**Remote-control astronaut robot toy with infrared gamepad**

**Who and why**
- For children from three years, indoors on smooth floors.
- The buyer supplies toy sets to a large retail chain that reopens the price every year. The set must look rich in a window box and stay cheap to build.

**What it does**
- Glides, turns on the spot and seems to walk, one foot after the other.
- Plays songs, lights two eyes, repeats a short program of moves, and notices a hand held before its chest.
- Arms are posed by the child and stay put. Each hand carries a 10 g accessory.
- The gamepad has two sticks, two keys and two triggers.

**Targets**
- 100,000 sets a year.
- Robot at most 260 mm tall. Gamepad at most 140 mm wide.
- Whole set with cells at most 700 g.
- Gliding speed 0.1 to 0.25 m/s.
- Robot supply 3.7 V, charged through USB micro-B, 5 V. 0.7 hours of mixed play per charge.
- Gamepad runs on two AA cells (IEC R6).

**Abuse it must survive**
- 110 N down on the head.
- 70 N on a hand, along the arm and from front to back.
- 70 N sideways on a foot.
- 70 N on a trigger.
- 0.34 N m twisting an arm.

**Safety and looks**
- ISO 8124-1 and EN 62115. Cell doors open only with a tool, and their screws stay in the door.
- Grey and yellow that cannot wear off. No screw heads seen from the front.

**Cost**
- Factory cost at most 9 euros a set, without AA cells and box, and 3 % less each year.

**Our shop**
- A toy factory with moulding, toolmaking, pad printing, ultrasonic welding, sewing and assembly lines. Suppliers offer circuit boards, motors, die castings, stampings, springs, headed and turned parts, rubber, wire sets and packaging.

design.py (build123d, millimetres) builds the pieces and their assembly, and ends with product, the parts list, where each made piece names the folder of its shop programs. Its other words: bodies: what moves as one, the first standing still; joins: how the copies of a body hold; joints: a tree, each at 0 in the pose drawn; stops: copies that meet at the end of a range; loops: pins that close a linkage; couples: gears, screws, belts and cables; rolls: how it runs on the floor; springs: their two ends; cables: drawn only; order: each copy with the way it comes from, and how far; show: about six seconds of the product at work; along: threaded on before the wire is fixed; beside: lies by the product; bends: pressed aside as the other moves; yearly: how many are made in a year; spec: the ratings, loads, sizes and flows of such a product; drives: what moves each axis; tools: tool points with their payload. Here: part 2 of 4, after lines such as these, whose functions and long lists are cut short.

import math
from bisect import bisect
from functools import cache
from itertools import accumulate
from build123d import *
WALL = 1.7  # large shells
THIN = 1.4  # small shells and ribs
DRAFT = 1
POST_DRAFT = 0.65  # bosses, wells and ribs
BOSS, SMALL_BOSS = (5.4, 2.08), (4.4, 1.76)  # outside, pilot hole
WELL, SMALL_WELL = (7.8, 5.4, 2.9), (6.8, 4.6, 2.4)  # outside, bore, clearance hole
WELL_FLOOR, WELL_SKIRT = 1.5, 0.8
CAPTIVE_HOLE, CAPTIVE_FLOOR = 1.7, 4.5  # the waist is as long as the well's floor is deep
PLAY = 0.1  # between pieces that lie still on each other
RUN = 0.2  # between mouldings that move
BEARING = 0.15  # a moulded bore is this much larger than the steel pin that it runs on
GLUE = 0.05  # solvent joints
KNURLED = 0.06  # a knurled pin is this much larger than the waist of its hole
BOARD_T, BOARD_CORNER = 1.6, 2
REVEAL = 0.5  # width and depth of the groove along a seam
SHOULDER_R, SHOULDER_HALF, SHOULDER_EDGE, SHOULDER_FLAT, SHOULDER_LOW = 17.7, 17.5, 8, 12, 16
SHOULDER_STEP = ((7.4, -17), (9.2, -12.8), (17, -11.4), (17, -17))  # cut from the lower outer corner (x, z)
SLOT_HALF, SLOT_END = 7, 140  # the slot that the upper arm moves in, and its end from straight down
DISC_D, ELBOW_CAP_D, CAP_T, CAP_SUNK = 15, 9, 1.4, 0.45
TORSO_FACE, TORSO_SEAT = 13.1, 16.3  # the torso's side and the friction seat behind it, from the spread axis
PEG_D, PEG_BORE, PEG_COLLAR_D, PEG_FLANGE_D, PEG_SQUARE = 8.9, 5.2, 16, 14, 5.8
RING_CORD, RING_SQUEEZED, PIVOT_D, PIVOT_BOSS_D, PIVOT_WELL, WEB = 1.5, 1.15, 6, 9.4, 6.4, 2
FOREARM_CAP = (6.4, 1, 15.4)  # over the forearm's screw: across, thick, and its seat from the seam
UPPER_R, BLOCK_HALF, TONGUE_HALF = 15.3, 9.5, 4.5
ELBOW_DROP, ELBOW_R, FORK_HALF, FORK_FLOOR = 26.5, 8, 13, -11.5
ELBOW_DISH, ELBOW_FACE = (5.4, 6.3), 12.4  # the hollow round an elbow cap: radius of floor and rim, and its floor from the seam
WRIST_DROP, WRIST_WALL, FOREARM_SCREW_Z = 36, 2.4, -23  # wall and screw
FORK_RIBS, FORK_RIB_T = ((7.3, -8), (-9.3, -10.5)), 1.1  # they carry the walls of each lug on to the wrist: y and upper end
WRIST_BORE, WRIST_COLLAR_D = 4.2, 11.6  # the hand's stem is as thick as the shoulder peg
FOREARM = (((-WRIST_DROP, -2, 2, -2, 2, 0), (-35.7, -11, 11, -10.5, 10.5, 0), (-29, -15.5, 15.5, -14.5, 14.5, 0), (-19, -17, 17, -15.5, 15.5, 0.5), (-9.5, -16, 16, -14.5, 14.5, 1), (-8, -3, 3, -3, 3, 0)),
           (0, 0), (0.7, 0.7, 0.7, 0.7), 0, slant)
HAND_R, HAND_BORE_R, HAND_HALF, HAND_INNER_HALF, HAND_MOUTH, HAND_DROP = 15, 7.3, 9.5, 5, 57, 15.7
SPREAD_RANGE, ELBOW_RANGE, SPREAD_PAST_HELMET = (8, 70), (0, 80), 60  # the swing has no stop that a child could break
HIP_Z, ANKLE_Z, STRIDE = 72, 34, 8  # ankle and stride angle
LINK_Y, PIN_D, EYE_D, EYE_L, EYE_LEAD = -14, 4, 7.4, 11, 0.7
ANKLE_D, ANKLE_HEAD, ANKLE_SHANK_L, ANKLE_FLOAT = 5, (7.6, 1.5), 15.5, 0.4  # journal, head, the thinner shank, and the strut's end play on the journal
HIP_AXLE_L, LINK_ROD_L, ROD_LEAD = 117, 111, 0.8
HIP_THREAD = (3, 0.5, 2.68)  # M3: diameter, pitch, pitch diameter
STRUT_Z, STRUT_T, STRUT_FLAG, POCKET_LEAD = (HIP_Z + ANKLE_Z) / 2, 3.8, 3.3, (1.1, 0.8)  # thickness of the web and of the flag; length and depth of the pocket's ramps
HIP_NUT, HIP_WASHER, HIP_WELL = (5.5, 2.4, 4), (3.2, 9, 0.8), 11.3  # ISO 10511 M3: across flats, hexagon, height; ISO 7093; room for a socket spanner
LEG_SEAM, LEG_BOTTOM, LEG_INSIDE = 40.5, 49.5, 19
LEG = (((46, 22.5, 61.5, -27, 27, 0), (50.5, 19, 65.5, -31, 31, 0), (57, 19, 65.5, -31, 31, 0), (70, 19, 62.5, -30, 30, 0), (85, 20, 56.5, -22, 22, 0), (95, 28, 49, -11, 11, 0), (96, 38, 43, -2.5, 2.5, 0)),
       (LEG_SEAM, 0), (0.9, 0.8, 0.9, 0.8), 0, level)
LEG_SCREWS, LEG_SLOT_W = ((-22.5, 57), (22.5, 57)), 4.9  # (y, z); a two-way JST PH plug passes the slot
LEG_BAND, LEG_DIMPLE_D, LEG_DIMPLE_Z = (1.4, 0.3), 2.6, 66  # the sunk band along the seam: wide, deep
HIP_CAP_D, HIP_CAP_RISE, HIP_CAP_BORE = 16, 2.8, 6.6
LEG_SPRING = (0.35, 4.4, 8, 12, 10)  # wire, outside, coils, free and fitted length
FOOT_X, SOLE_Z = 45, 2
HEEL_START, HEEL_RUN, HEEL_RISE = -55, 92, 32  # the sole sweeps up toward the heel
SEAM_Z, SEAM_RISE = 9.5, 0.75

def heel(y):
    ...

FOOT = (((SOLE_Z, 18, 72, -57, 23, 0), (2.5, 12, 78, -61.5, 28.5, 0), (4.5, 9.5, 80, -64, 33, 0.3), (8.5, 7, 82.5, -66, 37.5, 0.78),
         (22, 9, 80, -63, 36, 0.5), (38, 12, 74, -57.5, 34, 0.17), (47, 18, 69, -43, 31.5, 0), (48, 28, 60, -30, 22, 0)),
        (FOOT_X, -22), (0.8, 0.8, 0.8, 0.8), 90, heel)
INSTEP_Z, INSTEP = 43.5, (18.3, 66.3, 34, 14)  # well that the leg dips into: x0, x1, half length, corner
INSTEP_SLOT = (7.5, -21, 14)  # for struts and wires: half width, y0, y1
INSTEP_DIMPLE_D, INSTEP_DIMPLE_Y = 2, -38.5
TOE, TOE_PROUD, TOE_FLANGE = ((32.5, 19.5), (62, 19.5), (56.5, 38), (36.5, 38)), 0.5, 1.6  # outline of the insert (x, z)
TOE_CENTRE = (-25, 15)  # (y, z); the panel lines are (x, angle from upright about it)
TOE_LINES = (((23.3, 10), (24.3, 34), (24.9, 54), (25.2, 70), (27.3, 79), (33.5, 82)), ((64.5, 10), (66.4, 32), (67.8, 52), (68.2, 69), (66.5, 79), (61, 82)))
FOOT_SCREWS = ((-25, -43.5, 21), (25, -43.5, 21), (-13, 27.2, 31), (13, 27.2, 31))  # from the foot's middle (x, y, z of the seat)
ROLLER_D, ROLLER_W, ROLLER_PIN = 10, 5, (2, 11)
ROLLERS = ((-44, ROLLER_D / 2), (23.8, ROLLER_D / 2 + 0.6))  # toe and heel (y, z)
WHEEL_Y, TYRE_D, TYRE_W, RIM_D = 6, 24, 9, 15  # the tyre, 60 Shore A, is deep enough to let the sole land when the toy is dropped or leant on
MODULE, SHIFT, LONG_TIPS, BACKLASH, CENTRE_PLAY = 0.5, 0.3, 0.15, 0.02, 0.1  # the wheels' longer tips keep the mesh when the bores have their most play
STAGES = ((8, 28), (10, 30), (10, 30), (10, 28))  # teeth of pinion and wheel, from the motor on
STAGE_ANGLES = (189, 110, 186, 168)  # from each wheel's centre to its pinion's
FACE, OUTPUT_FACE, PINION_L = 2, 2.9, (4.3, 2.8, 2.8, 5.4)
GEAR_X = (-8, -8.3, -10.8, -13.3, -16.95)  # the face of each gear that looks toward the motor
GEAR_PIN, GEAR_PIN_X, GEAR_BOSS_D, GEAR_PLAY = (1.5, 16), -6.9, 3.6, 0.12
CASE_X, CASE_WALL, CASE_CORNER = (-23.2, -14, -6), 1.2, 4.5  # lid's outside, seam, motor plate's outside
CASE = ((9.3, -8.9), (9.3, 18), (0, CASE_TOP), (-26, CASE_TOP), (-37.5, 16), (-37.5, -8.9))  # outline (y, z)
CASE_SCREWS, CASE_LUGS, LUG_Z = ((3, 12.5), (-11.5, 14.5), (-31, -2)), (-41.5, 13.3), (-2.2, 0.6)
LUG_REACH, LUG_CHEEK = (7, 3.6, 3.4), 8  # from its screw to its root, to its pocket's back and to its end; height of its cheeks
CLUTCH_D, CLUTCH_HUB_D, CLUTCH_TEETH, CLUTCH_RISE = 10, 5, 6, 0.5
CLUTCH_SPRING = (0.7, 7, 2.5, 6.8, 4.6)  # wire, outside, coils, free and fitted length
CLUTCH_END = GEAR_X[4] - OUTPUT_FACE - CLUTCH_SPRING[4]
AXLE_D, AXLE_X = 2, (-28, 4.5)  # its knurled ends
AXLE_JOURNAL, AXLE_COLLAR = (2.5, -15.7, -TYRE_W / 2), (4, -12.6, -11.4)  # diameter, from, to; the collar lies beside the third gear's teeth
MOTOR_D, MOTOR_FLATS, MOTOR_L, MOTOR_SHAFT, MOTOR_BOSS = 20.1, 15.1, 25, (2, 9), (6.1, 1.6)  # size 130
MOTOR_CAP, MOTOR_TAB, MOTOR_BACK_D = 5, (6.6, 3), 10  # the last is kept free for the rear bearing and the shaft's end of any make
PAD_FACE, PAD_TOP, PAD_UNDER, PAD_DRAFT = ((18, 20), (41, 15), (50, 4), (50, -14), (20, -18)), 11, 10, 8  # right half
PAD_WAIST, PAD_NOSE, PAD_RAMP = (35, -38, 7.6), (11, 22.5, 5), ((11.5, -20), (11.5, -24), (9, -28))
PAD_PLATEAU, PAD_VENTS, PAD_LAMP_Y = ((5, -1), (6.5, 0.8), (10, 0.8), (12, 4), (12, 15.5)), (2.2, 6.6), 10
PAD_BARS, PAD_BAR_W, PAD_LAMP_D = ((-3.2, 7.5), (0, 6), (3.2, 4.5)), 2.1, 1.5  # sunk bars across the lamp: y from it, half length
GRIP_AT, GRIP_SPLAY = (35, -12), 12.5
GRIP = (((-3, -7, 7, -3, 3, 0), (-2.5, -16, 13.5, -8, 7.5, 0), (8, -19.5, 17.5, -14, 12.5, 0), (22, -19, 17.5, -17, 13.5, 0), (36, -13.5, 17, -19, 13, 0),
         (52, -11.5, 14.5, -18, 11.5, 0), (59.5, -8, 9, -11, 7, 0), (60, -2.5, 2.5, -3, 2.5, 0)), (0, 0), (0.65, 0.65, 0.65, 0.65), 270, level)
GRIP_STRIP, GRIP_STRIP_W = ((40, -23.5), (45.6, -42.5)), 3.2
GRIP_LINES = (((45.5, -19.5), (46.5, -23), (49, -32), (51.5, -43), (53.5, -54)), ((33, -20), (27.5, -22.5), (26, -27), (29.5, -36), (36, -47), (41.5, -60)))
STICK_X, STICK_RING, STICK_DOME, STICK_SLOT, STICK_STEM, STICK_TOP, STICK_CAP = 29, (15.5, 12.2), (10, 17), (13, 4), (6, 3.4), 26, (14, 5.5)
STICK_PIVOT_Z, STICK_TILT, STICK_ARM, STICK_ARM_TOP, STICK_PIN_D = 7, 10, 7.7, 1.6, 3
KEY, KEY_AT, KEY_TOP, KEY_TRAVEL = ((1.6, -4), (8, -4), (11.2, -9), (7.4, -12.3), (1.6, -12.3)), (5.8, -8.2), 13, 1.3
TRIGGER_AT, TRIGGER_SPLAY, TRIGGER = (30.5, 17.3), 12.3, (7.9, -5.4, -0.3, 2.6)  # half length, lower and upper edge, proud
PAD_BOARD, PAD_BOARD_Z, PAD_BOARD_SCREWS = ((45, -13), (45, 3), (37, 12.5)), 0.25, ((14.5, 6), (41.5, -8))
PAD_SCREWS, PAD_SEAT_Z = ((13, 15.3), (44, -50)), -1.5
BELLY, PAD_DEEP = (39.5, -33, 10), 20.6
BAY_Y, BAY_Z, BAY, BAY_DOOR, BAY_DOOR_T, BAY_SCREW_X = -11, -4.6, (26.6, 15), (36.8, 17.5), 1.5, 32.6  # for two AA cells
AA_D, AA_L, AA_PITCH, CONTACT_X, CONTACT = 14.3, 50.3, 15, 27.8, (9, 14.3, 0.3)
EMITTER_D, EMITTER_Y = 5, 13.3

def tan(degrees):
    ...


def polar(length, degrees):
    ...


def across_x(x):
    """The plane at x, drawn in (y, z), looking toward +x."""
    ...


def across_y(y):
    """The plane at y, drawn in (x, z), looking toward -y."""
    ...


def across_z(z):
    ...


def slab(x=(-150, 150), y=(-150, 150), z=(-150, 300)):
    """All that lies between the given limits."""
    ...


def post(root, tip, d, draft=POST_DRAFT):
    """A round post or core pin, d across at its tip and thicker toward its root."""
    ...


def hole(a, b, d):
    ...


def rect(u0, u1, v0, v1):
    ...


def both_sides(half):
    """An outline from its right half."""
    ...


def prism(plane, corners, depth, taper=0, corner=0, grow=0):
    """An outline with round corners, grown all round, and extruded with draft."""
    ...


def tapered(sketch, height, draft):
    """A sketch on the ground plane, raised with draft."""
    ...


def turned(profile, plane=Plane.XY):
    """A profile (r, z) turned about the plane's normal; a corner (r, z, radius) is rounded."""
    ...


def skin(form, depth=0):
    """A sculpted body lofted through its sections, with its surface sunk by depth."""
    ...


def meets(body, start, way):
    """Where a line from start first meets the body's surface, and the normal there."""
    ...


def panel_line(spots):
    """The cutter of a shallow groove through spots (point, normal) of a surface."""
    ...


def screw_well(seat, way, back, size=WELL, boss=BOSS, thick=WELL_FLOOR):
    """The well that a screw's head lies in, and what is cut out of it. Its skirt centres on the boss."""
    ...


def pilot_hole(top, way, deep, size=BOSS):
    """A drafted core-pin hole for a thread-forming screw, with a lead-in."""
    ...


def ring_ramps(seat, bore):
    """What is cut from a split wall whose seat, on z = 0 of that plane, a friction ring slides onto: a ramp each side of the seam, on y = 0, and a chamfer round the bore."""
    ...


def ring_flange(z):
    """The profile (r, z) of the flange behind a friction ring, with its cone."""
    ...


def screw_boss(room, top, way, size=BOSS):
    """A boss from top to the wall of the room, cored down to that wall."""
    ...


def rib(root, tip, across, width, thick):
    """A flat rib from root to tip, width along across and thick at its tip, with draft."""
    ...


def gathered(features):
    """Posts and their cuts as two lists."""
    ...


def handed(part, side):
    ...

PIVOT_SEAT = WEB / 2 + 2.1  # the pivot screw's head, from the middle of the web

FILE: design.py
def pivot(way, face, screwed, cap_d):
    """One half of a friction pivot that runs from the origin along way out to face, and what is cut out of it.
    The screwed half has a socket; the other has the spigot, and a seat that squeezes the rubber ring against the web.
    The well ends in a recess for its cemented cap."""
    plane, r, boss, well = Plane((0, 0, 0), z_dir=way), PIVOT_D / 2, PIVOT_BOSS_D / 2, PIVOT_WELL / 2
    lean, seat = face * tan(POST_DRAFT), WEB / 2 + RING_SQUEEZED
    mouth = [(well + lean, face - CAP_SUNK), (cap_d / 2 + PLAY, face - CAP_SUNK), (cap_d / 2 + PLAY, face + 1), (0, face + 1)]
    if screwed:
        solid = turned([(0, WEB / 2 + 0.02), (boss, WEB / 2 + 0.02), (boss + lean, face - 0.6), (0, face - 0.6)], plane)
        bore = [(0, 0), (r + 0.1, 0), (r, WEB / 2 + 0.6), (WELL[2] / 2, WEB / 2 + 0.6), (WELL[2] / 2, PIVOT_SEAT), (well, PIVOT_SEAT)]
        return solid, [turned(bore + mouth, plane)]
    tip = -WEB / 2 - 0.6
    solid = turned([(0, tip), (r - 0.35, tip), (r - 0.1, tip + 0.3), (r - 0.04, seat), (boss, seat), (boss + lean, face - 0.6), (0, face - 0.6)], plane)
    return solid, [turned([(0, seat + 2.9), (well, seat + 2.9), *mouth], plane), pilot_hole(Vector(way) * tip, way, seat + 3.2 - tip)]


def from_below(length, degrees):
    """A point (x, z) at an angle from straight down toward the outside."""
    return polar(length, degrees - 90)


def shoulder_body(way, depth=0):
    """A barrel with a round edge, flat toward the torso and below."""
    r, low, flat = SHOULDER_R - depth, SHOULDER_LOW - depth, SHOULDER_FLAT - depth
    with BuildPart() as body:
        with BuildSketch(across_y(-way * bool(depth))) as outline:
            Polygon((r, r), (-r - 1, r), (-r - 1, -low), (r, -low), align=None)
            for corner, radius in (((r, r), r - 0.2), ((-r - 1, r), r - 0.2), ((r, -low), low - 0.2), ((-r - 1, -low), SHOULDER_EDGE + 2 - depth)):
                fillet(outline.vertices().sort_by_distance((*corner, 0))[0], radius)
        extrude(amount=SHOULDER_HALF - depth + bool(depth), dir=(0, way, 0), taper=DRAFT)
        fillet(body.faces().sort_by(Axis.Y)[0 if way < 0 else -1].edges(), SHOULDER_EDGE - depth)
        split(bisect_by=Plane((-flat, 0, 0), z_dir=(1, -way * tan(DRAFT), 0)))
    return body.solid()


def shoulder_step(way, grow=0):
    return prism(across_y(0), SHOULDER_STEP, -way * SHOULDER_HALF, -DRAFT, 0.5 + grow, grow)


def shoulder_slot():
    """Its lower end stops the upper arm's block."""
    stop = [Vector(-BLOCK_HALF - 0.02, 0, z).rotate(Axis.Y, -SPREAD_RANGE[0]) for z in (-10, -30)]
    return prism(across_y(SLOT_HALF), (*((p.X, p.Z) for p in stop), (30, -30), (30, 20), from_below(30, SLOT_END), from_below(10, SLOT_END), (6, -6)), 2 * SLOT_HALF)


def peg_square(grow=0):
    d = PEG_SQUARE + grow
    return prism(across_x(-SHOULDER_FLAT - 0.5), ((d, 0), (0, d), (-d, 0), (0, -d)), THIN + 1, corner=1)


def shoulder_half(way, screwed):
    """The left shoulder stands turned round, so its halves lie the other way along y."""
    boss, cuts = pivot((0, way, 0), SHOULDER_HALF, screwed, DISC_D)
    stop = SLOT_END - SPREAD_RANGE[0] + SPREAD_RANGE[1]
    at = Rot(0, 90 - stop, 0) * Pos(16, 0, 0.82)  # a rib that stops the raised arm
    with BuildPart() as half:
        add(shoulder_body(way))
        add(shoulder_body(way, THIN).cut(rib((0, way * 20, 0), (0, 0, 0), (1, 0, 0), 8, 1.5).moved(at), shoulder_step(way, THIN)), mode=Mode.SUBTRACT)
        add([shoulder_slot(), shoulder_step(way), peg_square(PLAY)], mode=Mode.SUBTRACT)
        add(boss)
        add(cuts, mode=Mode.SUBTRACT)
    return half.part


def make_right_shoulder_front():
    return shoulder_half(-1, False)


def make_right_shoulder_rear():
    return shoulder_half(1, True)


def make_left_shoulder_front():
    return shoulder_half(1, False)


def make_left_shoulder_rear():
    return shoulder_half(-1, True)


def well_cap(d, well, run, thick=CAP_T):
    """A domed disc on z = 0, whose stem is cemented into a well that draft has widened over the length run."""
    r = well / 2 + run * tan(POST_DRAFT) - GLUE
    stem = [(r - 1.1, 0), (r - 1, -2.5), (r - 0.3, -2.5), (r - 0.04, -2.2), (r, 0)]
    with BuildPart() as cap:
        add(turned([(0, 0), *stem, (d / 2, 0), (d / 2 - 0.05, thick - 0.1, 0.7), (0, thick + 0.15)]))
    return cap.part


def make_shoulder_disc():
    return well_cap(DISC_D, PIVOT_WELL, SHOULDER_HALF)


def make_elbow_cap():
    return well_cap(ELBOW_CAP_D, PIVOT_WELL, ELBOW_FACE)


def make_forearm_cap():
    d, thick, seat = FOREARM_CAP
    return well_cap(d, SMALL_WELL[1], seat - WELL_FLOOR, thick)


def peg_core():
    return post((0, 0, TORSO_SEAT + 20), (0, 0, SHOULDER_FLAT - 4), PEG_BORE - 0.2)


def make_shoulder_peg():
    """Along z from the spread axis toward the torso: a flange and a square in the shoulder, a collar, the journal, a flange behind the rubber ring."""
    flat, r = SHOULDER_FLAT, PEG_FLANGE_D / 2
    inner = flat - THIN - PLAY
    with BuildPart() as peg:
        add(turned([(0, inner - 1.4), (r, inner - 1.4 + r * tan(1.5)), (r, inner - 0.15), (0, inner + 0.05)]))
        add(turned([(0, flat - 0.05), (PEG_COLLAR_D / 2, flat + 0.15), (PEG_COLLAR_D / 2, TORSO_FACE - 0.13), (PEG_D / 2, TORSO_FACE - 0.04), *ring_flange(TORSO_SEAT + RING_SQUEEZED)]))
        add(peg_square().moved(Rot(0, 90, 0)))
        add(peg_core(), mode=Mode.SUBTRACT)
    return peg.part


def elbow_pocket(side):
    """The hollow in one side of the upper arm's lower eye."""
    r = ELBOW_R - THIN - RUN
    return prism(across_x(side * TONGUE_HALF), rect(-r, r, -ELBOW_DROP - r, -ELBOW_DROP + r + 1.2), -side * (TONGUE_HALF - WEB / 2), 1.5, r - 0.6)


def make_upper_arm():
    under, half, lead = ELBOW_R + 0.05 - ELBOW_DROP, SLOT_HALF - RUN, SLOT_END - SPREAD_RANGE[0]
    with BuildSketch() as outline:
        with BuildLine():
            Polyline((-7.5, 0), (-BLOCK_HALF, -9), (-BLOCK_HALF, under), (BLOCK_HALF, under), (BLOCK_HALF, -16), (BLOCK_HALF + 2.2, -15.2), from_below(UPPER_R, 52))
            ThreePointArc(from_below(UPPER_R, 52), from_below(UPPER_R, 90), from_below(UPPER_R, lead))
            Line(from_below(UPPER_R, lead), from_below(7.5, lead))
            ThreePointArc(from_below(7.5, lead), (0, 7.5), (-7.5, 0))
        make_face()
    with BuildSketch() as pocket:
        with BuildLine():
            Polyline((-6.1, 0), (-BLOCK_HALF + THIN, -9), (-BLOCK_HALF + THIN, -15.3), (BLOCK_HALF - THIN, -15.3), from_below(UPPER_R - THIN, 48))
            ThreePointArc(from_below(UPPER_R - THIN, 48), from_below(UPPER_R - THIN, 90), from_below(UPPER_R - THIN, lead - 6))
            Line(from_below(UPPER_R - THIN, lead - 6), from_below(6.1, lead - 13))
            ThreePointArc(from_below(6.1, lead - 13), (0, 6.1), (-6.1, 0))
        make_face()
    with BuildPart() as arm:
        add(tapered(outline.sketch, half, POST_DRAFT).moved(across_y(0).location))
        add(tapered(pocket.sketch, half - WEB / 2, DRAFT).mirror(Plane.XY).moved(across_y(-half).location), mode=Mode.SUBTRACT)
        mirror(about=Plane.XZ)
        with BuildSketch(across_x(-TONGUE_HALF)):
            with Locations((0, -ELBOW_DROP)):
                Circle(ELBOW_R)
            Polygon((-half + 0.3, under + 1), (-half - 0.6, 3 - ELBOW_DROP), (half + 0.6, 3 - ELBOW_DROP), (half - 0.3, under + 1), align=None)
        extrude(amount=2 * TONGUE_HALF)
        add([elbow_pocket(-1), elbow_pocket(1)], mode=Mode.SUBTRACT)
        add([hole((0, -5, 0), (0, 5, 0), PIVOT_D + PLAY), hole((-5, 0, -ELBOW_DROP), (5, 0, -ELBOW_DROP), PIVOT_D + PLAY)], mode=Mode.SUBTRACT)
    return arm.part


def fork_lug(side, depth=0):
    """Its square heel stops the straight arm on the upper arm's block, and its flared front the bent one."""
    r, low, lean = ELBOW_R - depth, -20 - depth, 90 - ELBOW_RANGE[1]
    corner = -r * tan(45 - lean / 2)
    start = TONGUE_HALF - depth
    with BuildPart() as lug:
        with BuildSketch(across_x(side * start)) as outline:
            Polygon((r, r), (corner, r), (corner - (r - low) * tan(lean), low), (r, low), align=None)
            fillet(outline.vertices().sort_by_distance((corner, r, 0))[0], r - 0.05)
            fillet(outline.vertices().sort_by_distance((r, r, 0))[0], 3.5 - depth)
        extrude(amount=(ELBOW_FACE - depth if depth else FORK_HALF) - start, dir=(side, 0, 0), taper=POST_DRAFT)
        fillet(lug.faces().sort_by(Axis.X)[0 if side < 0 else -1].edges(), 0.4 if depth else 1)
    return lug.solid()


def fork_gap():
    return slab(x=(-TONGUE_HALF - RUN, TONGUE_HALF + RUN), z=(FORK_FLOOR, 20))


def wrist_bore():
    return hole((0, 0, -WRIST_DROP - 20), (0, 0, WRIST_WALL + 1 - WRIST_DROP), PEG_D + RUN)


def forearm_well():
    """Its mouth has a recess for the cap."""
    well, cuts = screw_well((-WELL_FLOOR, 0, FOREARM_SCREW_Z), (1, 0, 0), 18, SMALL_WELL, SMALL_BOSS)
    return well, [*cuts, hole((-20, 0, FOREARM_SCREW_Z), (-FOREARM_CAP[2], 0, FOREARM_SCREW_Z), FOREARM_CAP[0] + 2 * PLAY)]


@cache
def forearm_half(side):
    """The right forearm's inner half (side -1), which takes the screws' heads, or its outer half."""
    room = skin(FOREARM, THIN)
    boss, cuts = pivot((side, 0, 0), ELBOW_FACE, side < 0, ELBOW_CAP_D)
    (floor, rim), out = ELBOW_DISH, Plane((0, 0, 0), z_dir=(side, 0, 0))
    cuts.append(turned([(0, ELBOW_FACE), (floor, ELBOW_FACE), (rim, FORK_HALF + PLAY), (0, FORK_HALF + PLAY)], out))
    tie, tie_cuts = forearm_well() if side < 0 else screw_boss(room, (0, 0, FOREARM_SCREW_Z), (1, 0, 0), SMALL_BOSS)
    end_wall = prism(Plane.YZ, rect(-20, 20, -WRIST_DROP - 5, WRIST_WALL - WRIST_DROP), side * 20, -POST_DRAFT)
    ribs = [rib((side * 18, y, (top - WRIST_DROP) / 2), (side * (TONGUE_HALF + RUN), y, (top - WRIST_DROP) / 2), (0, 0, 1), top + WRIST_DROP, FORK_RIB_T) for y, top in FORK_RIBS]
    with BuildPart() as half:
        add([skin(FOREARM) & slab(x=(side * REVEAL / 2, side * 30)), skin(FOREARM, REVEAL / 2) & slab(x=(0, side * REVEAL / 2)), fork_lug(side)])
        add([room.fuse(fork_lug(side, THIN)).cut(tie, end_wall, *ribs), fork_gap(), wrist_bore()], mode=Mode.SUBTRACT)
        add([boss, tie & slab(x=(0, 5))] if side < 0 else boss)
        add([*cuts, *tie_cuts, *ring_ramps(Plane((0, 0, WRIST_WALL - WRIST_DROP), (0, 1, 0), (0, 0, 1)), PEG_D + RUN)], mode=Mode.SUBTRACT)
    return half.part


def make_right_forearm_inner():
    return forearm_half(-1)


def make_right_forearm_outer():
    return forearm_half(1)


def make_left_forearm_inner():
    return handed(forearm_half(-1), -1)


def make_left_forearm_outer():
    return handed(forearm_half(1), -1)


def wrist_core():
    return post((0, 0, 25), (0, 0, 0.3), WRIST_BORE)


def make_hand():
    """A C of two walls on a web, on a hollow, headed stem. The origin is the forearm's end."""
    mid, width, r, collar = (HAND_R + HAND_BORE_R) / 2, HAND_R - HAND_BORE_R, PEG_D / 2, WRIST_COLLAR_D / 2
    with BuildLine() as spine:
        CenterArc((0, -HAND_DROP), mid, HAND_MOUTH - 90, 360 - 2 * HAND_MOUTH)
    with BuildPart() as hand:
        with BuildSketch(across_y(0)):
            SlotArc(spine.edge(), width)
        extrude(amount=HAND_HALF, taper=DRAFT)
        with BuildSketch(across_y(-HAND_HALF)):
            SlotArc(spine.edge(), width - 2 * THIN)
        extrude(amount=0.8 - HAND_HALF, taper=DRAFT, mode=Mode.SUBTRACT)
        dish = [(0, HAND_INNER_HALF), (HAND_BORE_R + 2, HAND_INNER_HALF), (HAND_R - 2.2, HAND_HALF + PLAY), (0, HAND_HALF + PLAY)]
        add(turned(dish, Plane((0, 0, -HAND_DROP), z_dir=(0, -1, 0))), mode=Mode.SUBTRACT)
        mirror(about=Plane.XZ)
        add(turned([(0, -1.9), (collar - 0.6, -2.1), (collar, -0.12), (r, -0.05, 0.2), *ring_flange(WRIST_WALL + RING_SQUEEZED)]))
        add(wrist_core(), mode=Mode.SUBTRACT)
    return hand.part


# ---------------------------------------------------------------- legs

HIP_SEAT = FOOT_X + EYE_L / 2 + RUN + WELL_FLOOR  # the floor of the well round the hip axle's nut
HIP_SHOULDER = HIP_SEAT + 0.3  # the nut draws its washer against this step of the axle, clear of the floor


def leg_wells():
    return [screw_well((LEG_SEAM - WELL_FLOOR, y, z), (1, 0, 0), 22) for y, z in LEG_SCREWS]


def leg_dimples():
    spots = [meets(skin(LEG), (LEG_SEAM, 0, LEG_DIMPLE_Z), (0, y, 0)) for y in (-1, 1)]
    return [hole(spot - normal * (LEG_BAND[1] + 0.2), spot + normal, LEG_DIMPLE_D) for spot, normal in spots]


def leg_half(way):
    """The inner (way -1) or outer half, with its half of the band and of the two dimples on the seam."""
    edge = LEG_SEAM + way * LEG_BAND[0] / 2
    under = prism(across_x(LEG_SEAM), rect(-50, 50, 20, LEG_BOTTOM), way * 40, -0.55)
    with BuildPart() as half:
        add([skin(LEG) & slab(x=(edge, edge + way * 40)), skin(LEG, LEG_BAND[1]) & slab(x=(LEG_SEAM, edge))])
        add([under, *leg_dimples()], mode=Mode.SUBTRACT)
    return half.part


def make_leg_inner():
    """The same on both sides. The ends of one slot stop the stride on the link rod; the wires pass through the other."""
    wells, cuts = gathered(leg_wells())
    sleeve_end, collar_end = FOOT_X - EYE_L / 2 - RUN, LEG_INSIDE + 3.8
    sleeve = post((LEG_INSIDE - 1, 0, HIP_Z), (sleeve_end, 0, HIP_Z), EYE_D - 0.3)
    reach = PIN_D / 2 - LINK_Y * math.sin(math.radians(STRIDE))
    slots = [rect(y - LEG_SLOT_W / 2, y + LEG_SLOT_W / 2, HIP_Z - reach, HIP_Z + reach) for y in (LINK_Y + 0.1, -LINK_Y - 0.1)]
    collars = [prism(across_x(LEG_INSIDE - 1), slot, collar_end - LEG_INSIDE + 1, DRAFT, 3, THIN + PLAY) for slot in slots]
    with BuildPart() as shell:
        add(leg_half(-1))
        add(skin(LEG, WALL).cut(sleeve, *collars, *wells), mode=Mode.SUBTRACT)
        add([well & slab(x=(LEG_SEAM, 60)) for well in wells])
        add([*cuts, post((sleeve_end + 1, 0, HIP_Z), (LEG_INSIDE - 1, 0, HIP_Z), PIN_D + BEARING, 0.55)], mode=Mode.SUBTRACT)
        add([prism(across_x(LEG_INSIDE - 1), slot, 6, -0.55, 1.6) for slot in slots], mode=Mode.SUBTRACT)
    return shell.part


def hip_well():
    return screw_well((HIP_SEAT, 0, HIP_Z), (-1, 0, 0), 16, (HIP_WELL + 2.6, HIP_WELL, PIN_D + RUN), None)


def make_leg_outer():
    """The middle notch of a shelf takes the rear strut, so that the shell swings with it. The wider notch beside it holds the front strut's eye in line for the link rod."""
    room, back = skin(LEG, WALL), FOOT_X + PLAY + STRUT_FLAG + RUN
    posts, cuts = gathered([*(screw_boss(room, (LEG_SEAM, y, z), (1, 0, 0)) for y, z in LEG_SCREWS), hip_well()])
    notches, end = [], FOOT_X + EYE_L / 2 + RUN
    for y, half in ((0, STRUT_T / 2), (LINK_Y, STRUT_T / 2 + 0.3), (-LINK_Y, STRUT_T / 2 + 0.3)):
        flank = ((back - 0.5, half + 1), (back + 0.5, half + 0.03), (end, half))
        notches.append(prism(across_z(STRUT_Z - 3), [(x, y + v) for x, v in flank] + [(x, y - v) for x, v in reversed(flank)], 6))
    shelf = rib((70, 0, STRUT_Z), (back, 0, STRUT_Z), (0, 1, 0), 38, 1.6).cut(*notches)
    with BuildPart() as shell:
        add(leg_half(1))
        add(room.cut(shelf, *posts), mode=Mode.SUBTRACT)
        add(cuts, mode=Mode.SUBTRACT)
    return shell.part


def hip_cap_core(grow=0):
    return post((HIP_SEAT, 0, HIP_Z), (meets(skin(LEG), (90, 0, HIP_Z), (-1, 0, 0))[0].X + 0.8 + grow, 0, HIP_Z), HIP_CAP_BORE + grow)


def make_hip_cap():
    """It is cemented to the leg, with its stem in the nut's well."""
    spot, normal = meets(skin(LEG), (90, 0, HIP_Z), (-1, 0, 0))
    ball, end = 19, HIP_SEAT + 4.5
    stem = post((end + 10, 0, HIP_Z), (end, 0, HIP_Z), HIP_WELL)
    with BuildPart() as cap:
        with Locations(spot + normal * (HIP_CAP_RISE - ball)):
            Sphere(ball)
        add(hole((end, 0, HIP_Z), (90, 0, HIP_Z), HIP_CAP_D), mode=Mode.INTERSECT)
        add(skin(LEG, -GLUE) - stem, mode=Mode.SUBTRACT)
        add(hip_cap_core(), mode=Mode.SUBTRACT)
    return cap.part


def make_leg_strut():
    """A web as wide as its two eyes, and a flag with half the centring spring's pocket, whose ramps take the spring in.
    Two of them, flag to flag, make the parallelogram of one leg."""
    (_, outside, _, _, length), (ramp, deep) = LEG_SPRING, POCKET_LEAD
    at, eye, pocket = LINK_Y / 2, HIP_Z - STRUT_Z, length / 2 + 2.4
    tip, bed, half, eyes = at - outside / 2 - THIN - 0.1, outside / 2 + 0.25, EYE_L / 2, ((eye, PIN_D), (-eye, ANKLE_D))
    with BuildPart() as strut:
        for end in (-1, 1):
            add(prism(across_x(PLAY), rect(-STRUT_T / 2, STRUT_T / 2, -eye, eye), end * (half - RUN) - PLAY, POST_DRAFT))
        for z, d in eyes:
            r = (d + EYE_D - PIN_D) / 2
            add(turned(((0, -half), (r, -half), (r + half * tan(DRAFT), PLAY), (r, half), (0, half)), Plane((0, 0, z), z_dir=(1, 0, 0))))
        add(prism(across_x(PLAY), ((0, pocket + 3), (tip, pocket), (tip, -pocket), (0, -pocket - 3)), STRUT_FLAG, DRAFT, 1))
        seat = ((PLAY - deep, length / 2 + 2 * ramp), (PLAY + deep, length / 2), (bed + 1, length / 2 - 0.02))
        ends = prism(across_y(0), (*seat, *((x, -z) for x, z in reversed(seat))), -LINK_Y)
        add(hole((0, at, -length), (0, at, length), 2 * bed) & ends, mode=Mode.SUBTRACT)
        for z, d in eyes:
            r = (d + BEARING) / 2
            mouth = r + half * tan(0.55)
            bore = ((0, -half - 0.1), (mouth + EYE_LEAD, -half - 0.1), (mouth, EYE_LEAD - half), (r, PLAY), (mouth, half - EYE_LEAD), (mouth + EYE_LEAD, half + 0.1), (0, half + 0.1))
            add(turned(bore, Plane((0, 0, z), z_dir=(1, 0, 0))), mode=Mode.SUBTRACT)
    return strut.part


def make_ankle_pin():
    """It is pressed home to its shoulder, at z = 0, which sets the strut's end play. The shank is knurled where it sits in the gearbox body, and its tip bears in the lid."""
    r, (head, high), length, journal = PIN_D / 2, ANKLE_HEAD, ANKLE_SHANK_L, EYE_L + ANKLE_FLOAT
    with BuildPart() as pin:
        add(turned([(0, -length), (r - 0.3, -length), (r, 0.5 - length), (r, 0), (ANKLE_D / 2, 0), (ANKLE_D / 2, journal), (head / 2, journal), (head / 2, journal + high, 0.4), (0, journal + high)]))
    return pin.part


def dowel(d, length, bevel=None):
    with BuildPart() as pin:
        Cylinder(d / 2, length, align=(Align.CENTER, Align.CENTER, Align.MIN))
        chamfer(pin.edges().filter_by(GeomType.CIRCLE), bevel or d / 10)
    return pin.part

def hip_axle(end_d):
    """Each end is end_d across as far as its thread goes, which is one pitch short of the shoulder."""
    (_, pitch, blank), r, step = HIP_THREAD, end_d / 2, HIP_AXLE_L / 2 - HIP_SHOULDER
    run_out = [(r, step - pitch), (blank / 2, step - pitch)] * (end_d > blank)
    end = [(0, 0), (blank / 2 - 0.2, 0), (r, 0.4), *run_out, (blank / 2, step), (PIN_D / 2 - 0.1, step), (PIN_D / 2, step + 0.2)]
    with BuildPart() as axle:
        add(turned([*end, *((x, HIP_AXLE_L - z) for x, z in reversed(end))]))
    return axle.part


def make_hip_axle():
    """Knurled in the hip block, with a shoulder and a thread for a lock nut at each end."""
    return hip_axle(HIP_THREAD[0])


def make_link_rod():
    """Knurled in the hip block."""
    return dowel(PIN_D, LINK_ROD_L, ROD_LEAD)


def coil(size):
    """A compression spring at its fitted length."""
    wire, outside, _, _, length = size
    with BuildPart() as spring:
        with BuildSketch():
            Circle(outside / 2)
            Circle(outside / 2 - wire, mode=Mode.SUBTRACT)
        extrude(amount=length)
    return spring.part


def make_leg_spring():
    return coil(LEG_SPRING)


# ---------------------------------------------------------------- feet

def under_seam(lift=0):
    """All below the line where the sole meets the foot's upper."""
    z, top = SEAM_Z + lift, SEAM_RISE * heel(HEEL_START + 120)
    with BuildPart() as below:
        with BuildSketch(across_x(-40)):
            with BuildLine():
                Bezier((HEEL_START, z), (HEEL_START + 60, z), (HEEL_START + 120, z + top))
                Polyline((HEEL_START + 120, z + top), (150, z + top), (150, -60), (-150, -60), (-150, z), (HEEL_START, z))
            make_face()
        extrude(amount=170)
    return below.solid()


def instep_well(grow=0):
    x0, x1, half, corner = INSTEP
    return prism(across_z(50), rect(x0, x1, -half, half), INSTEP_Z - grow - 50, 3, corner + grow, grow + 0.3)


def toe_window(grow):
    return prism(across_y(-80), TOE, -32, corner=1.5 + grow, grow=grow)


def roller_keeper(y, z):
    """A forked, stiffened rib that hangs from the foot's upper and shuts a roller's pin into the sole."""
    tip, over, cheek = z + ROLLER_PIN[0] / 2 + GLUE, z + ROLLER_D / 2 + 0.8, ROLLER_W / 2 + 0.4
    fork = rib((FOOT_X, y, 50), (FOOT_X, y, tip), (1, 0, 0), ROLLER_PIN[1], THIN)
    gap = prism(across_z(tip - 1), rect(FOOT_X - cheek, FOOT_X + cheek, y - 3, y + 3), over - tip + 1, POST_DRAFT, grow=0.1)
    return (fork - gap) + rib((FOOT_X, y, 50), (FOOT_X, y, over + 0.5), (0, 1, 0), 4.5, 1)


@cache
def foot_upper():
    room, (half, y0, y1) = skin(FOOT, WALL), INSTEP_SLOT
    hollow = room - instep_well(WALL)
    bosses, pilots = gathered(screw_boss(hollow, (FOOT_X + x, y, z + WELL_FLOOR), (0, 0, 1)) for x, y, z in FOOT_SCREWS)
    lines = [panel_line([meets(skin(FOOT), (x, *TOE_CENTRE), (0, *polar(1, 90 + angle))) for x, angle in line]) for line in TOE_LINES]
    keepers, (spot, _) = [roller_keeper(y, z) for y, z in ROLLERS], meets(skin(FOOT), (FOOT_X, INSTEP_DIMPLE_Y, 60), (0, 0, -1))
    with BuildPart() as upper:
        add(skin(FOOT) - under_seam(PLAY / 2))
        add([*lines, post(spot + (0, 0, 1), spot - (0, 0, 0.4), INSTEP_DIMPLE_D, 10)], mode=Mode.SUBTRACT)
        add(hollow.cut(*bosses, *keepers), mode=Mode.SUBTRACT)
        add([keeper & under_seam(1) for keeper in keepers])
        add([instep_well(), toe_window(PLAY), *pilots, prism(across_z(38), rect(FOOT_X - half, FOOT_X + half, y0, y1), 10, corner=2)], mode=Mode.SUBTRACT)
    return upper.part


def make_right_foot():
    return foot_upper()


def make_left_foot():
    return handed(foot_upper(), -1)


def toe_hollow(grow=0):
    return prism(across_y(-38), TOE, 30, DRAFT, 1.2, grow - 1.1)


@cache
def toe_insert():
    """It goes in from the inside; its flange is cemented behind the wall."""
    with BuildPart() as toe:
        add(skin(FOOT, WALL + PLAY / 2) & toe_window(TOE_FLANGE))
        add(skin(FOOT, -TOE_PROUD) & prism(across_y(-50), TOE, 20, POST_DRAFT, 1.5, 0.05))
        add(skin(FOOT, WALL + 1.1), mode=Mode.SUBTRACT)
        add(skin(FOOT, 1) & toe_hollow(), mode=Mode.SUBTRACT)
    return toe.part


def make_right_toe():
    return toe_insert()


def make_left_toe():
    return handed(toe_insert(), -1)


def sole_wells():
    return [screw_well((FOOT_X + x, y, z), (0, 0, 1), z) for x, y, z in FOOT_SCREWS]


def roller_slots():
    """The open forks that each roller, already pressed on its pin, is dropped into."""
    r, half = (ROLLER_PIN[0] + RUN) / 2, ROLLER_PIN[1] / 2 + RUN
    return [prism(across_z(z - ROLLER_PIN[0] / 2 - PLAY), rect(FOOT_X - half, FOOT_X + half, y - r, y + r), 4, -DRAFT) for y, z in ROLLERS]


def sole(side):
    """Both feet take the same gearbox the same way round, so its seats are not mirrored."""
    floor, axle = SOLE_Z + WALL, TYRE_D / 2
    motor_y, motor_z = gear_centres()[0]

    def at(x, y, z):
        return FOOT_X + side * x, y, z

    wells, cuts = gathered(sole_wells())
    posts = [post(at(CASE_X[1], WHEEL_Y + y, floor - 0.5), at(CASE_X[1], WHEEL_Y + y, axle + LUG_Z[0]), BOSS[0]) for y in CASE_LUGS]
    cuts += [pilot_hole(at(CASE_X[1], WHEEL_Y + y, axle + LUG_Z[0]), (0, 0, -1), axle + LUG_Z[0] - floor) for y in CASE_LUGS]
    stop, under = CASE_X[2] + MOTOR_L + 0.8, motor_z - MOTOR_BACK_D / 2 - RUN  # a rib behind the motor's end cap, below its bearing, and a cradle under its can
    for x, top, across, width in ((stop, under, (0, 1, 0), 8), (stop + 2, under - 1, (1, 0, 0), 4), (12, motor_z - MOTOR_FLATS / 2 - PLAY, (0, 1, 0), 7)):
        posts.append(rib(at(x, WHEEL_Y + motor_y, floor - 0.5), at(x, WHEEL_Y + motor_y, axle + top), across, width, 1.2))
    for y, z in ROLLERS:
        half = ROLLER_PIN[1] / 2 + THIN
        posts.append(prism(across_z(floor - 0.5), rect(FOOT_X - half, FOOT_X + half, y - 2.5, y + 2.5), z + ROLLER_PIN[0] / 2 - floor + 0.5, DRAFT))
        cuts.append(prism(across_z(0), rect(FOOT_X - ROLLER_W / 2 - RUN, FOOT_X + ROLLER_W / 2 + RUN, y - 5.6, y + 5.6), 10, -POST_DRAFT))
    cuts.append(prism(across_z(0), rect(FOOT_X - TYRE_W / 2 - 0.8, FOOT_X + TYRE_W / 2 + 0.8, WHEEL_Y - 9.8, WHEEL_Y + 9.8), 5, corner=1))
    cuts.append(slab(x=(at(CASE_X[0] - RUN, 0, 0)[0], at(CASE_X[2] + RUN, 0, 0)[0]), y=(WHEEL_Y + CASE[-1][0] + 1.8, WHEEL_Y + CASE[0][0] - 1.3), z=(axle + CASE[0][1] - GLUE, floor + 2)))
    with BuildPart() as body:
        add(skin(FOOT) & under_seam(-PLAY / 2))
        add(skin(FOOT, WALL), mode=Mode.SUBTRACT)
        add([*(well & skin(FOOT, WALL / 2) for well in wells), *posts])
        add(cuts, mode=Mode.SUBTRACT)
        add(roller_slots(), mode=Mode.SUBTRACT)
    return handed(body.part, side)


def make_right_sole():
    return sole(1)


def make_left_sole():
    return sole(-1)


def spool(d, width, bore):
    """A wheel about z with a web in the middle, drafted to both sides; its bore grips the shaft."""
    r, half, lean, hub = d / 2, width / 2, width / 2 * tan(POST_DRAFT), bore / 2 + 1.3
    side = [(bore / 2, half - 0.3), (bore / 2 + 0.3, half), (hub, half), (hub + lean, 0.8), (r - 1.3 - lean, 0.8), (r - 1.3, half), (r - lean - 0.3, half), (r - lean, half - 0.3)]
    return turned([*side, (r, 0), *((x, -z) for x, z in reversed(side))])


def make_roller():
    """Soft, so that it grips the floor sideways."""
    with BuildPart() as roller:
        add(spool(ROLLER_D, ROLLER_W, ROLLER_PIN[0] - KNURLED))
    return roller.part


def make_roller_pin():
    """Knurled under the roller."""
    return dowel(*ROLLER_PIN)


# ---------------------------------------------------------------- foot drive

def gear_centres():
    """The centres (y, z) of the motor, the three compound gears and the axle."""
    centres = [(0, 0)]
    for (pinion, wheel), angle in zip(STAGES[::-1], STAGE_ANGLES[::-1]):
        dy, dz = polar(MODULE * (pinion + wheel) / 2 + CENTRE_PLAY, angle)
        centres.insert(0, (centres[0][0] + dy, centres[0][1] + dz))
    return centres


def gear_turns():
    """How each of them is turned for its teeth to mesh."""
    turns = [0]
    for (pinion, wheel), angle in zip(STAGES[::-1], STAGE_ANGLES[::-1]):
        turns.insert(0, angle + 180 - (180 - wheel * (angle - turns[0])) / pinion)
    return turns


def toothed(teeth, shift):
    """The outline of a spur gear with 20 degree involute teeth."""
    pitch = MODULE * teeth / 2
    base, tip, root = pitch * math.cos(math.radians(20)), pitch + MODULE * (1 + shift + LONG_TIPS * (shift < 0)), pitch - MODULE * (1.25 - shift)

    def half_angle(r):
        roll = math.acos(min(base / r, 1))
        return math.degrees((MODULE * (math.pi / 2 + 2 * shift * tan(20)) - BACKLASH) / (2 * pitch) + tan(20) - math.radians(20) - math.tan(roll) + roll)

    start, edges = max(base, root), []
    flank = (start, (start + tip) / 2, tip)
    for k in range(teeth):
        mid, after = 360 * k / teeth, 360 * (k + 1) / teeth
        for way in (-1, 1):
            edges.append(Edge.make_three_point_arc(*(polar(r, mid + way * half_angle(r)) for r in flank)))
            if root < start:
                edges.append(Edge.make_line(*(polar(r, mid + way * half_angle(start)) for r in (root, start))))
        edges.append(Edge.make_line(polar(tip, mid - half_angle(tip)), polar(tip, mid + half_angle(tip))))
        edges.append(Edge.make_line(polar(root, mid + half_angle(start)), polar(root, after - half_angle(start))))
    return Face(Wire(edges))


def bore(d, length):
    """A plain bore up from z = 0, with a lead-in."""
    return turned([(0, 0), (d / 2 + 0.2, 0), (d / 2, 0.2), (d / 2, length), (0, length)])


def make_motor_pinion():
    with BuildPart() as pinion:
        extrude(toothed(STAGES[0][0], SHIFT), amount=PINION_L[0], dir=(0, 0, 1))
        add(bore(MOTOR_SHAFT[0] - 0.04, PINION_L[0]), mode=Mode.SUBTRACT)
    return pinion.part


def compound_gear(k):
    with BuildPart() as gear:
        extrude(toothed(STAGES[k - 1][1], -SHIFT), amount=FACE, dir=(0, 0, 1))
        extrude(toothed(STAGES[k][0], SHIFT), amount=FACE + PINION_L[k], dir=(0, 0, 1))
        add(bore(GEAR_PIN[0] + GEAR_PLAY, FACE + PINION_L[k]), mode=Mode.SUBTRACT)
    return gear.part


def make_first_gear():
    return compound_gear(1)


def make_second_gear():
    return compound_gear(2)


def make_third_gear():
    return compound_gear(3)


def clutch_teeth(grow=0):
    """Radial teeth on z = 0 whose flanks, at 55 degrees, ride out of the output gear at about 70 mN m."""
    top = 0.45 + grow
    foot = top + (CLUTCH_RISE + 0.1) / tan(55)
    tooth = prism(across_x(CLUTCH_HUB_D / 2 - 0.5), ((-foot, -0.1), (foot, -0.1), (top, CLUTCH_RISE + grow), (-top, CLUTCH_RISE + grow)), (CLUTCH_D - CLUTCH_HUB_D) / 2 + 0.3 + 3 * grow)
    return [tooth.rotate(Axis.Z, 360 * k / CLUTCH_TEETH) for k in range(CLUTCH_TEETH)]


def make_output_gear():
    with BuildPart() as gear:
        extrude(toothed(STAGES[3][1], -SHIFT), amount=OUTPUT_FACE, dir=(0, 0, 1))
        add([bore(CLUTCH_HUB_D + PLAY, OUTPUT_FACE), *clutch_teeth(0.03)], mode=Mode.SUBTRACT)
    return gear.part


def make_clutch_hub():
    """Its toothed face is at z = 0; the output gear slides on its sleeve."""
    back, r, length = GEAR_X[4] - AXLE_JOURNAL[1], CLUTCH_HUB_D / 2, OUTPUT_FACE + 1.6
    with BuildPart() as hub:
        add(turned([(0, back), (CLUTCH_D / 2, back), (CLUTCH_D / 2, -0.02), (r, -0.02), (r - 0.05, length - 0.3), (r - 0.3, length), (0, length)]))
        add(clutch_teeth())
        add(bore(AXLE_D - 0.05, length - back).moved(Pos(0, 0, back)), mode=Mode.SUBTRACT)
    return hub.part


def make_spring_cap():
    """The spring bears on z = 0."""
    r, nose = CLUTCH_HUB_D / 2, 1.6 - CLUTCH_SPRING[4]
    with BuildPart() as cap:
        add(turned([(0, nose), (r - 0.1, nose), (r + 0.1, 0), (4, 0), (4, 1.2), (0, 1.2)]))
        add(bore(AXLE_D - 0.05, 1.2 - nose).moved(Pos(0, 0, nose)), mode=Mode.SUBTRACT)
    return cap.part


def make_clutch_spring():
    return coil(CLUTCH_SPRING)


def make_axle():
    """Its thin ends are knurled under wheel, clutch hub and spring cap. The wheel's knurl passes freely through the journal's bearing."""
    r, (left, right), (journal, j0, j1), (collar, c0, c1) = AXLE_D / 2, AXLE_X, AXLE_JOURNAL, AXLE_COLLAR
    middle = [(journal / 2, j0), (journal / 2, c0), (collar / 2, c0, 0.2), (collar / 2, c1, 0.2), (journal / 2, c1), (journal / 2, j1)]
    with BuildPart() as axle:
        add(turned([(0, left), (r - 0.2, left), (r, left + 0.35), (r, j0), *middle, (r, j1), (r, right - 0.35), (r - 0.2, right), (0, right)]))
    return axle.part


def make_wheel():
    with BuildPart() as wheel:
        add(spool(RIM_D, TYRE_W, AXLE_D - 0.03))
    return wheel.part


def make_tyre():
    r, half = TYRE_D / 2, TYRE_W / 2
    with BuildPart() as tyre:
        add(turned([(RIM_D / 2 - 0.36, 0), (RIM_D / 2 - 0.29, -half), (r - 0.08, -half, 1), (r, 0), (r - 0.08, half, 1), (RIM_D / 2 - 0.29, half)]))
    return tyre.part


def lug_holes():
    return [hole((CASE_X[1], y, LUG_Z[0] - 1), (CASE_X[1], y, LUG_Z[1] + 1), WELL[2]) for y in CASE_LUGS]


def lug_pockets(face):
    """The room over each lug, from the seam to the cheek that carries it."""
    depth = face - CASE_X[1] - math.copysign(CASE_WALL, face - CASE_X[1])
    backs = [(y - math.copysign(LUG_REACH[1], y), y + math.copysign(LUG_REACH[2] + 1, y)) for y in CASE_LUGS]
    return [prism(across_x(CASE_X[1]), rect(*sorted(ends), LUG_Z[1], LUG_Z[1] + LUG_CHEEK + 0.5), depth, POST_DRAFT) for ends in backs]


def case_tub(face):
    """One half of the gearbox as an open tub from the seam to face, with its half of each mounting lug."""
    seam, way, (low, high), (root, back, end) = CASE_X[1], math.copysign(1, face - CASE_X[1]), LUG_Z, LUG_REACH
    lug = ((-root, low), (end, low), (end, high + 0.6), (-back, high + LUG_CHEEK), (-root, high + LUG_CHEEK))
    with BuildPart() as tub:
        add(prism(across_x(seam), CASE, face - seam, POST_DRAFT, CASE_CORNER))
        add([prism(across_x(seam), [(y + math.copysign(1, y) * out, z) for out, z in lug], face - seam, POST_DRAFT) for y in CASE_LUGS])
        add([*lug_pockets(face), *lug_holes()], mode=Mode.SUBTRACT)
        add(prism(across_x(seam), CASE, face - seam - way * CASE_WALL, POST_DRAFT, CASE_CORNER - CASE_WALL, -CASE_WALL), mode=Mode.SUBTRACT)
    return tub.part


def ankle_places():
    """The lower pins of the two struts (y, z), from the wheel's centre."""
    return [(y - WHEEL_Y, ANKLE_Z - TYRE_D / 2) for y in (0, LINK_Y)]


def motor_outline(x, grow):
    with BuildSketch(across_x(x)) as outline:
        with Locations(gear_centres()[0]):
            Circle(MOTOR_D / 2 + grow)
            Rectangle(2 * MOTOR_D, MOTOR_FLATS + 2 * grow, mode=Mode.INTERSECT)
    return outline.sketch


def ankle_seats(mouth):
    """In the body they are cored from both ends, and narrowest between."""
    return [post((mouth, y, z), (CASE_X[1] + 5, y, z), PIN_D - KNURLED, 0.55) for y, z in ankle_places()]


def axle_bearing():
    """It is narrowest next to the wheel."""
    return post((CASE_X[1], 0, 0), (CASE_X[2] + PLAY, 0, 0), AXLE_JOURNAL[0] + GEAR_PLAY, 0.55)


def make_gearbox_body():
    """The gear pins are shut in between blind seats in body and lid."""
    _, seam, plate = CASE_X
    inside, centres, eye = plate - CASE_WALL, gear_centres(), -(EYE_L + ANKLE_FLOAT) / 2
    with BuildPart() as body:
        add(case_tub(plate))
        extrude(motor_outline(inside, PLAY + 1.4), amount=11, taper=POST_DRAFT)
        extrude(motor_outline(inside + 11, PLAY + 0.08), amount=plate - inside - 11, taper=0.55, mode=Mode.SUBTRACT)
        add([post((plate - 0.5, *centres[k]), (GEAR_X[k] + PLAY, *centres[k]), GEAR_BOSS_D) for k in (1, 2, 3)])
        add(post((plate - 0.5, 0, 0), (AXLE_COLLAR[2] + PLAY, 0, 0), AXLE_JOURNAL[0] + 2.6))
        add([post((plate - 0.5, y, z), (seam, y, z), SMALL_BOSS[0]) for y, z in CASE_SCREWS])
        add([post((plate - 0.5, y, z), (x, y, z), EYE_D - 0.6) for y, z in ankle_places() for x in (seam, eye)])
        add([pilot_hole((seam, y, z), (1, 0, 0), inside - seam, SMALL_BOSS) for y, z in CASE_SCREWS], mode=Mode.SUBTRACT)
        add([post((seam, *centres[k]), (GEAR_PIN_X, *centres[k]), GEAR_PIN[0] + 0.02, 0.55) for k in (1, 2, 3)], mode=Mode.SUBTRACT)
        add([axle_bearing(), *ankle_seats(1 - EYE_L / 2), *ankle_seats(seam - 1), hole((plate + 1, *centres[0]), (inside - 0.5, *centres[0]), MOTOR_BOSS[0] + PLAY)], mode=Mode.SUBTRACT)
    return body.part


def case_wells():
    return [screw_well((CASE_X[1] - WELL_FLOOR, y, z), (1, 0, 0), 8, SMALL_WELL, SMALL_BOSS) for y, z in CASE_SCREWS]


def make_gearbox_lid():
    lid, seam, _ = CASE_X
    centres, cup, floor = gear_centres(), CLUTCH_END - 1.2 - RUN, GEAR_PIN_X - GEAR_PIN[1] - PLAY
    wells, cuts = gathered(case_wells())
    ends = [GEAR_X[k] - FACE - PINION_L[k] - RUN for k in (1, 2, 3)]
    with BuildPart() as cover:
        add(case_tub(lid))
        add([post((lid + 0.5, 0, 0), (cup - CASE_WALL, 0, 0), 11.4), post((cup - 0.5, 0, 0), (AXLE_X[0], 0, 0), AXLE_D + 2.4)])
        add([well & slab(x=(lid + 0.5, 0)) for well in wells])
        add([post((lid + 0.5, *centre), (x, *centre), GEAR_BOSS_D) for centre, end in zip(centres[1:], ends) for x in (end, floor - 1)])
        add([post((lid + 0.5, y, z), (seam - PLAY, y, z), EYE_D - 0.6) for y, z in ankle_places()])
        add([post((lid + 2, 0, 0), (cup, 0, 0), 9), hole((cup + 1, 0, 0), (AXLE_X[0] - 1, 0, 0), AXLE_D + GEAR_PLAY), *cuts], mode=Mode.SUBTRACT)
        add([post((seam, y, z), (lid + CASE_WALL, y, z), PIN_D + 0.04, 0.55) for y, z in ankle_places()], mode=Mode.SUBTRACT)
        add([post((x + 1, *centre), (floor, *centre), GEAR_PIN[0] + 0.02, 0.55) for centre, x in zip(centres[1:], ends)], mode=Mode.SUBTRACT)
    return cover.part


# ---------------------------------------------------------------- gamepad

GRIP_PLACE = Plane((*GRIP_AT, 0), (*polar(1, GRIP_SPLAY), 0), (*polar(1, GRIP_SPLAY - 90), 0)).location
MAT_Z = PAD_BOARD_Z + BOARD_T
AA_Z = BAY_Z - GLUE - AA_D / 2
DOOR_SEAT_Z = 2.1 - PAD_DEEP
INSERT_Z = DOOR_SEAT_Z + CAPTIVE_FLOOR


def grip(depth=0):
    return skin(GRIP, depth).moved(GRIP_PLACE)


def pillow(outline, height, draft, corner, edge, depth):
    """A drafted block from the seam to height, with round corners and a round edge, sunk by depth."""
    way = math.copysign(1, height)
    with BuildPart() as block:
        add(prism(Plane.XY, outline, height - way * depth, draft, corner - depth, -depth))
        fillet(block.faces().sort_by(Axis.Z)[0 if way < 0 else -1].edges(), edge - depth)
    return block.solid()


def pad_body(way, depth=0):
    """The upper (way 1) or lower half of face block, nose, waist and grips, sunk by depth."""
    (half, end, high), (wide, tip, nose) = PAD_WAIST, PAD_NOSE
    with BuildPart() as body:
        with BuildSketch(across_x(depth - half)) as waist:
            Polygon((-8, 0), (-8, way * (high + 2 - depth)), (end + 1.5 + depth, way * (high - depth)), (end + depth, 0), align=None)
            fillet(waist.vertices().sort_by_distance((end + 1.5, way * high, 0))[0], 6.5 - depth)
        extrude(amount=2 * (half - depth), dir=(1, 0, 0))
        add(pillow(both_sides(PAD_FACE), PAD_TOP if way > 0 else -PAD_UNDER, PAD_DRAFT, 6, 3, depth))
        add(pillow(both_sides(((wide + 4, 12), (wide - 1.5, tip))), way * nose, 5, 3, 2, depth))
        add([handed(grip(depth) & slab(z=(0, way * 30)), side) for side in (-1, 1)])
        if way < 0:
            add(pillow(rect(-BELLY[0], BELLY[0], *BELLY[1:]), -PAD_DEEP, 2, 6, 2, depth))
    return body.solid()


def stick_places():
    """The left stick rocks fore and aft, the right one sideways."""
    return [Pos(-STICK_X, 0, 0), Pos(STICK_X, 0, 0) * Rot(0, 0, 90)]


def trigger_place(side):
    """On the shell's face, with z pointing out and y up."""
    u, v = polar(1, 90 - side * TRIGGER_SPLAY)
    return Plane((side * TRIGGER_AT[0], TRIGGER_AT[1], 0), (-v, u, 0), (u, v, 0)).location


def emitter_hole():
    return hole((0, EMITTER_Y + 1.1, 0), (0, 30, 0), EMITTER_D + RUN)


def strip_outline(grow):
    with BuildPart() as strip:
        with BuildSketch(across_z(5)):
            with BuildLine() as path:
                Line(*GRIP_STRIP)
            SlotArc(path.edge(), GRIP_STRIP_W + 2 * grow)
        extrude(amount=12, dir=(0, 0, 1))
    return strip.solid()


def stick_hollow():
    """The room under a stick's dome. Its skirt stops the rocker's arms, and two notched ribs bear its pins."""
    (ring, plateau), (dome, top), pin = STICK_RING, STICK_DOME, STICK_PIN_D / 2 + GLUE
    stop = STICK_PIVOT_Z + STICK_ARM_TOP * math.cos(math.radians(STICK_TILT)) + (STICK_ARM + 1.8) * math.sin(math.radians(STICK_TILT))
    room = turned([(0, 8), (ring - 2, 8), (ring - 2.8, plateau - WALL), (dome + 0.3, plateau - WALL), (dome + 0.2, stop), (dome - 1.3, stop), (dome - 1.8, plateau), (dome - 5, top - WALL - 0.3), (0, top - WALL)])
    notch = prism(across_x(-7), rect(-pin, pin, 0, STICK_PIVOT_Z + pin), 14, corner=pin - 0.1)
    return room, [rib((x, 0, top), (x, 0, STICK_PIVOT_Z - 2), (0, 1, 0), 6.4, 1.2) - notch for x in (-4.6, 4.6)]


def pad_vents():
    return [prism(across_z(PAD_WAIST[2] + 2), rect(side * x - 0.6, side * x + 0.6, -34.5, -29.5), -5.5, DRAFT, 0.4) for x in PAD_VENTS for side in (-1, 1)]


def make_pad_top():
    (ring, plateau), (dome, top), ceiling = STICK_RING, STICK_DOME, PAD_TOP - WALL
    mound = turned([(0, 4), (ring + 0.7, 4), (ring + 0.5, PAD_TOP - 1.5), (ring - 1.1, plateau, 0.8), (dome, plateau), (dome - 2.8, top - 0.4, 5), (0, top)])
    hollow, bearers = stick_hollow()
    room = pad_body(1, WALL).fuse(*(hollow.moved(at) for at in stick_places()))
    features = [screw_boss(room, (side * x, y, PAD_SEAT_Z + WELL_FLOOR), (0, 0, 1), SMALL_BOSS) for x, y in PAD_SCREWS for side in (-1, 1)]
    posts, pilots = gathered(features + [screw_boss(room, (side * x, y, MAT_Z), (0, 0, 1), SMALL_BOSS) for x, y in PAD_BOARD_SCREWS for side in (-1, 1)])
    lines = [panel_line([meets(grip(), (x, y, 30), (0, 0, -1)) for x, y in line]) for line in GRIP_LINES]
    details = [*lines, strip_outline(GLUE) - grip(0.75), prism(across_z(ceiling - 1), KEY, 4, 0, 1, RUN)]
    with BuildPart() as shell:
        add(pad_body(1))
        add([mound.moved(at) for at in stick_places()])
        add([prism(across_z(PAD_TOP - 0.5), both_sides(PAD_PLATEAU), 1, 25, 1), prism(across_z(8), both_sides(PAD_RAMP), 2.4, 35, 2)])
        add(room.cut(*posts, *(bearer.moved(at) for at in stick_places() for bearer in bearers)), mode=Mode.SUBTRACT)
        add([*(handed(cut, side) for cut in details for side in (-1, 1)), *pilots, *pad_vents(), emitter_hole()], mode=Mode.SUBTRACT)
        add([prism(across_z(top + 1), rect(-STICK_SLOT[1] / 2, STICK_SLOT[1] / 2, -STICK_SLOT[0] / 2, STICK_SLOT[0] / 2), -6, corner=1.9).moved(at) for at in stick_places()], mode=Mode.SUBTRACT)
        add([prism(across_z(PAD_TOP + 0.6), rect(-half, half, PAD_LAMP_Y + y - PAD_BAR_W / 2, PAD_LAMP_Y + y + PAD_BAR_W / 2), -0.6, 10, 0.6) for y, half in PAD_BARS], mode=Mode.SUBTRACT)
        add(hole((0, PAD_LAMP_Y, 8), (0, PAD_LAMP_Y, 13), PAD_LAMP_D), mode=Mode.SUBTRACT)
    return shell.part


def pad_wells():
    return [screw_well((side * x, y, PAD_SEAT_Z), (0, 0, 1), 20, SMALL_WELL, None) for x, y in PAD_SCREWS for side in (-1, 1)]


def cell_bay(grow=0):
    """Bay, door recess and screw pockets, as seen from below."""
    (x, y), (door_x, door_y), low = BAY, BAY_DOOR, -PAD_DEEP - 1
    reach = CONTACT_X + grow if grow else x
    return [prism(across_z(low), rect(-reach, reach, BAY_Y - y - grow, BAY_Y + y + grow), BAY_Z + grow - low, POST_DRAFT, 1 + grow, 0.2),
            prism(across_z(low), rect(-door_x, door_x, BAY_Y - door_y, BAY_Y + door_y), 1 + BAY_DOOR_T + grow, DRAFT, 3 + grow, PLAY + grow),
            *(post((side * BAY_SCREW_X, BAY_Y, low), (side * BAY_SCREW_X, BAY_Y, INSERT_Z + grow), SMALL_WELL[0] + RUN + 2 * grow) for side in (-1, 1))]
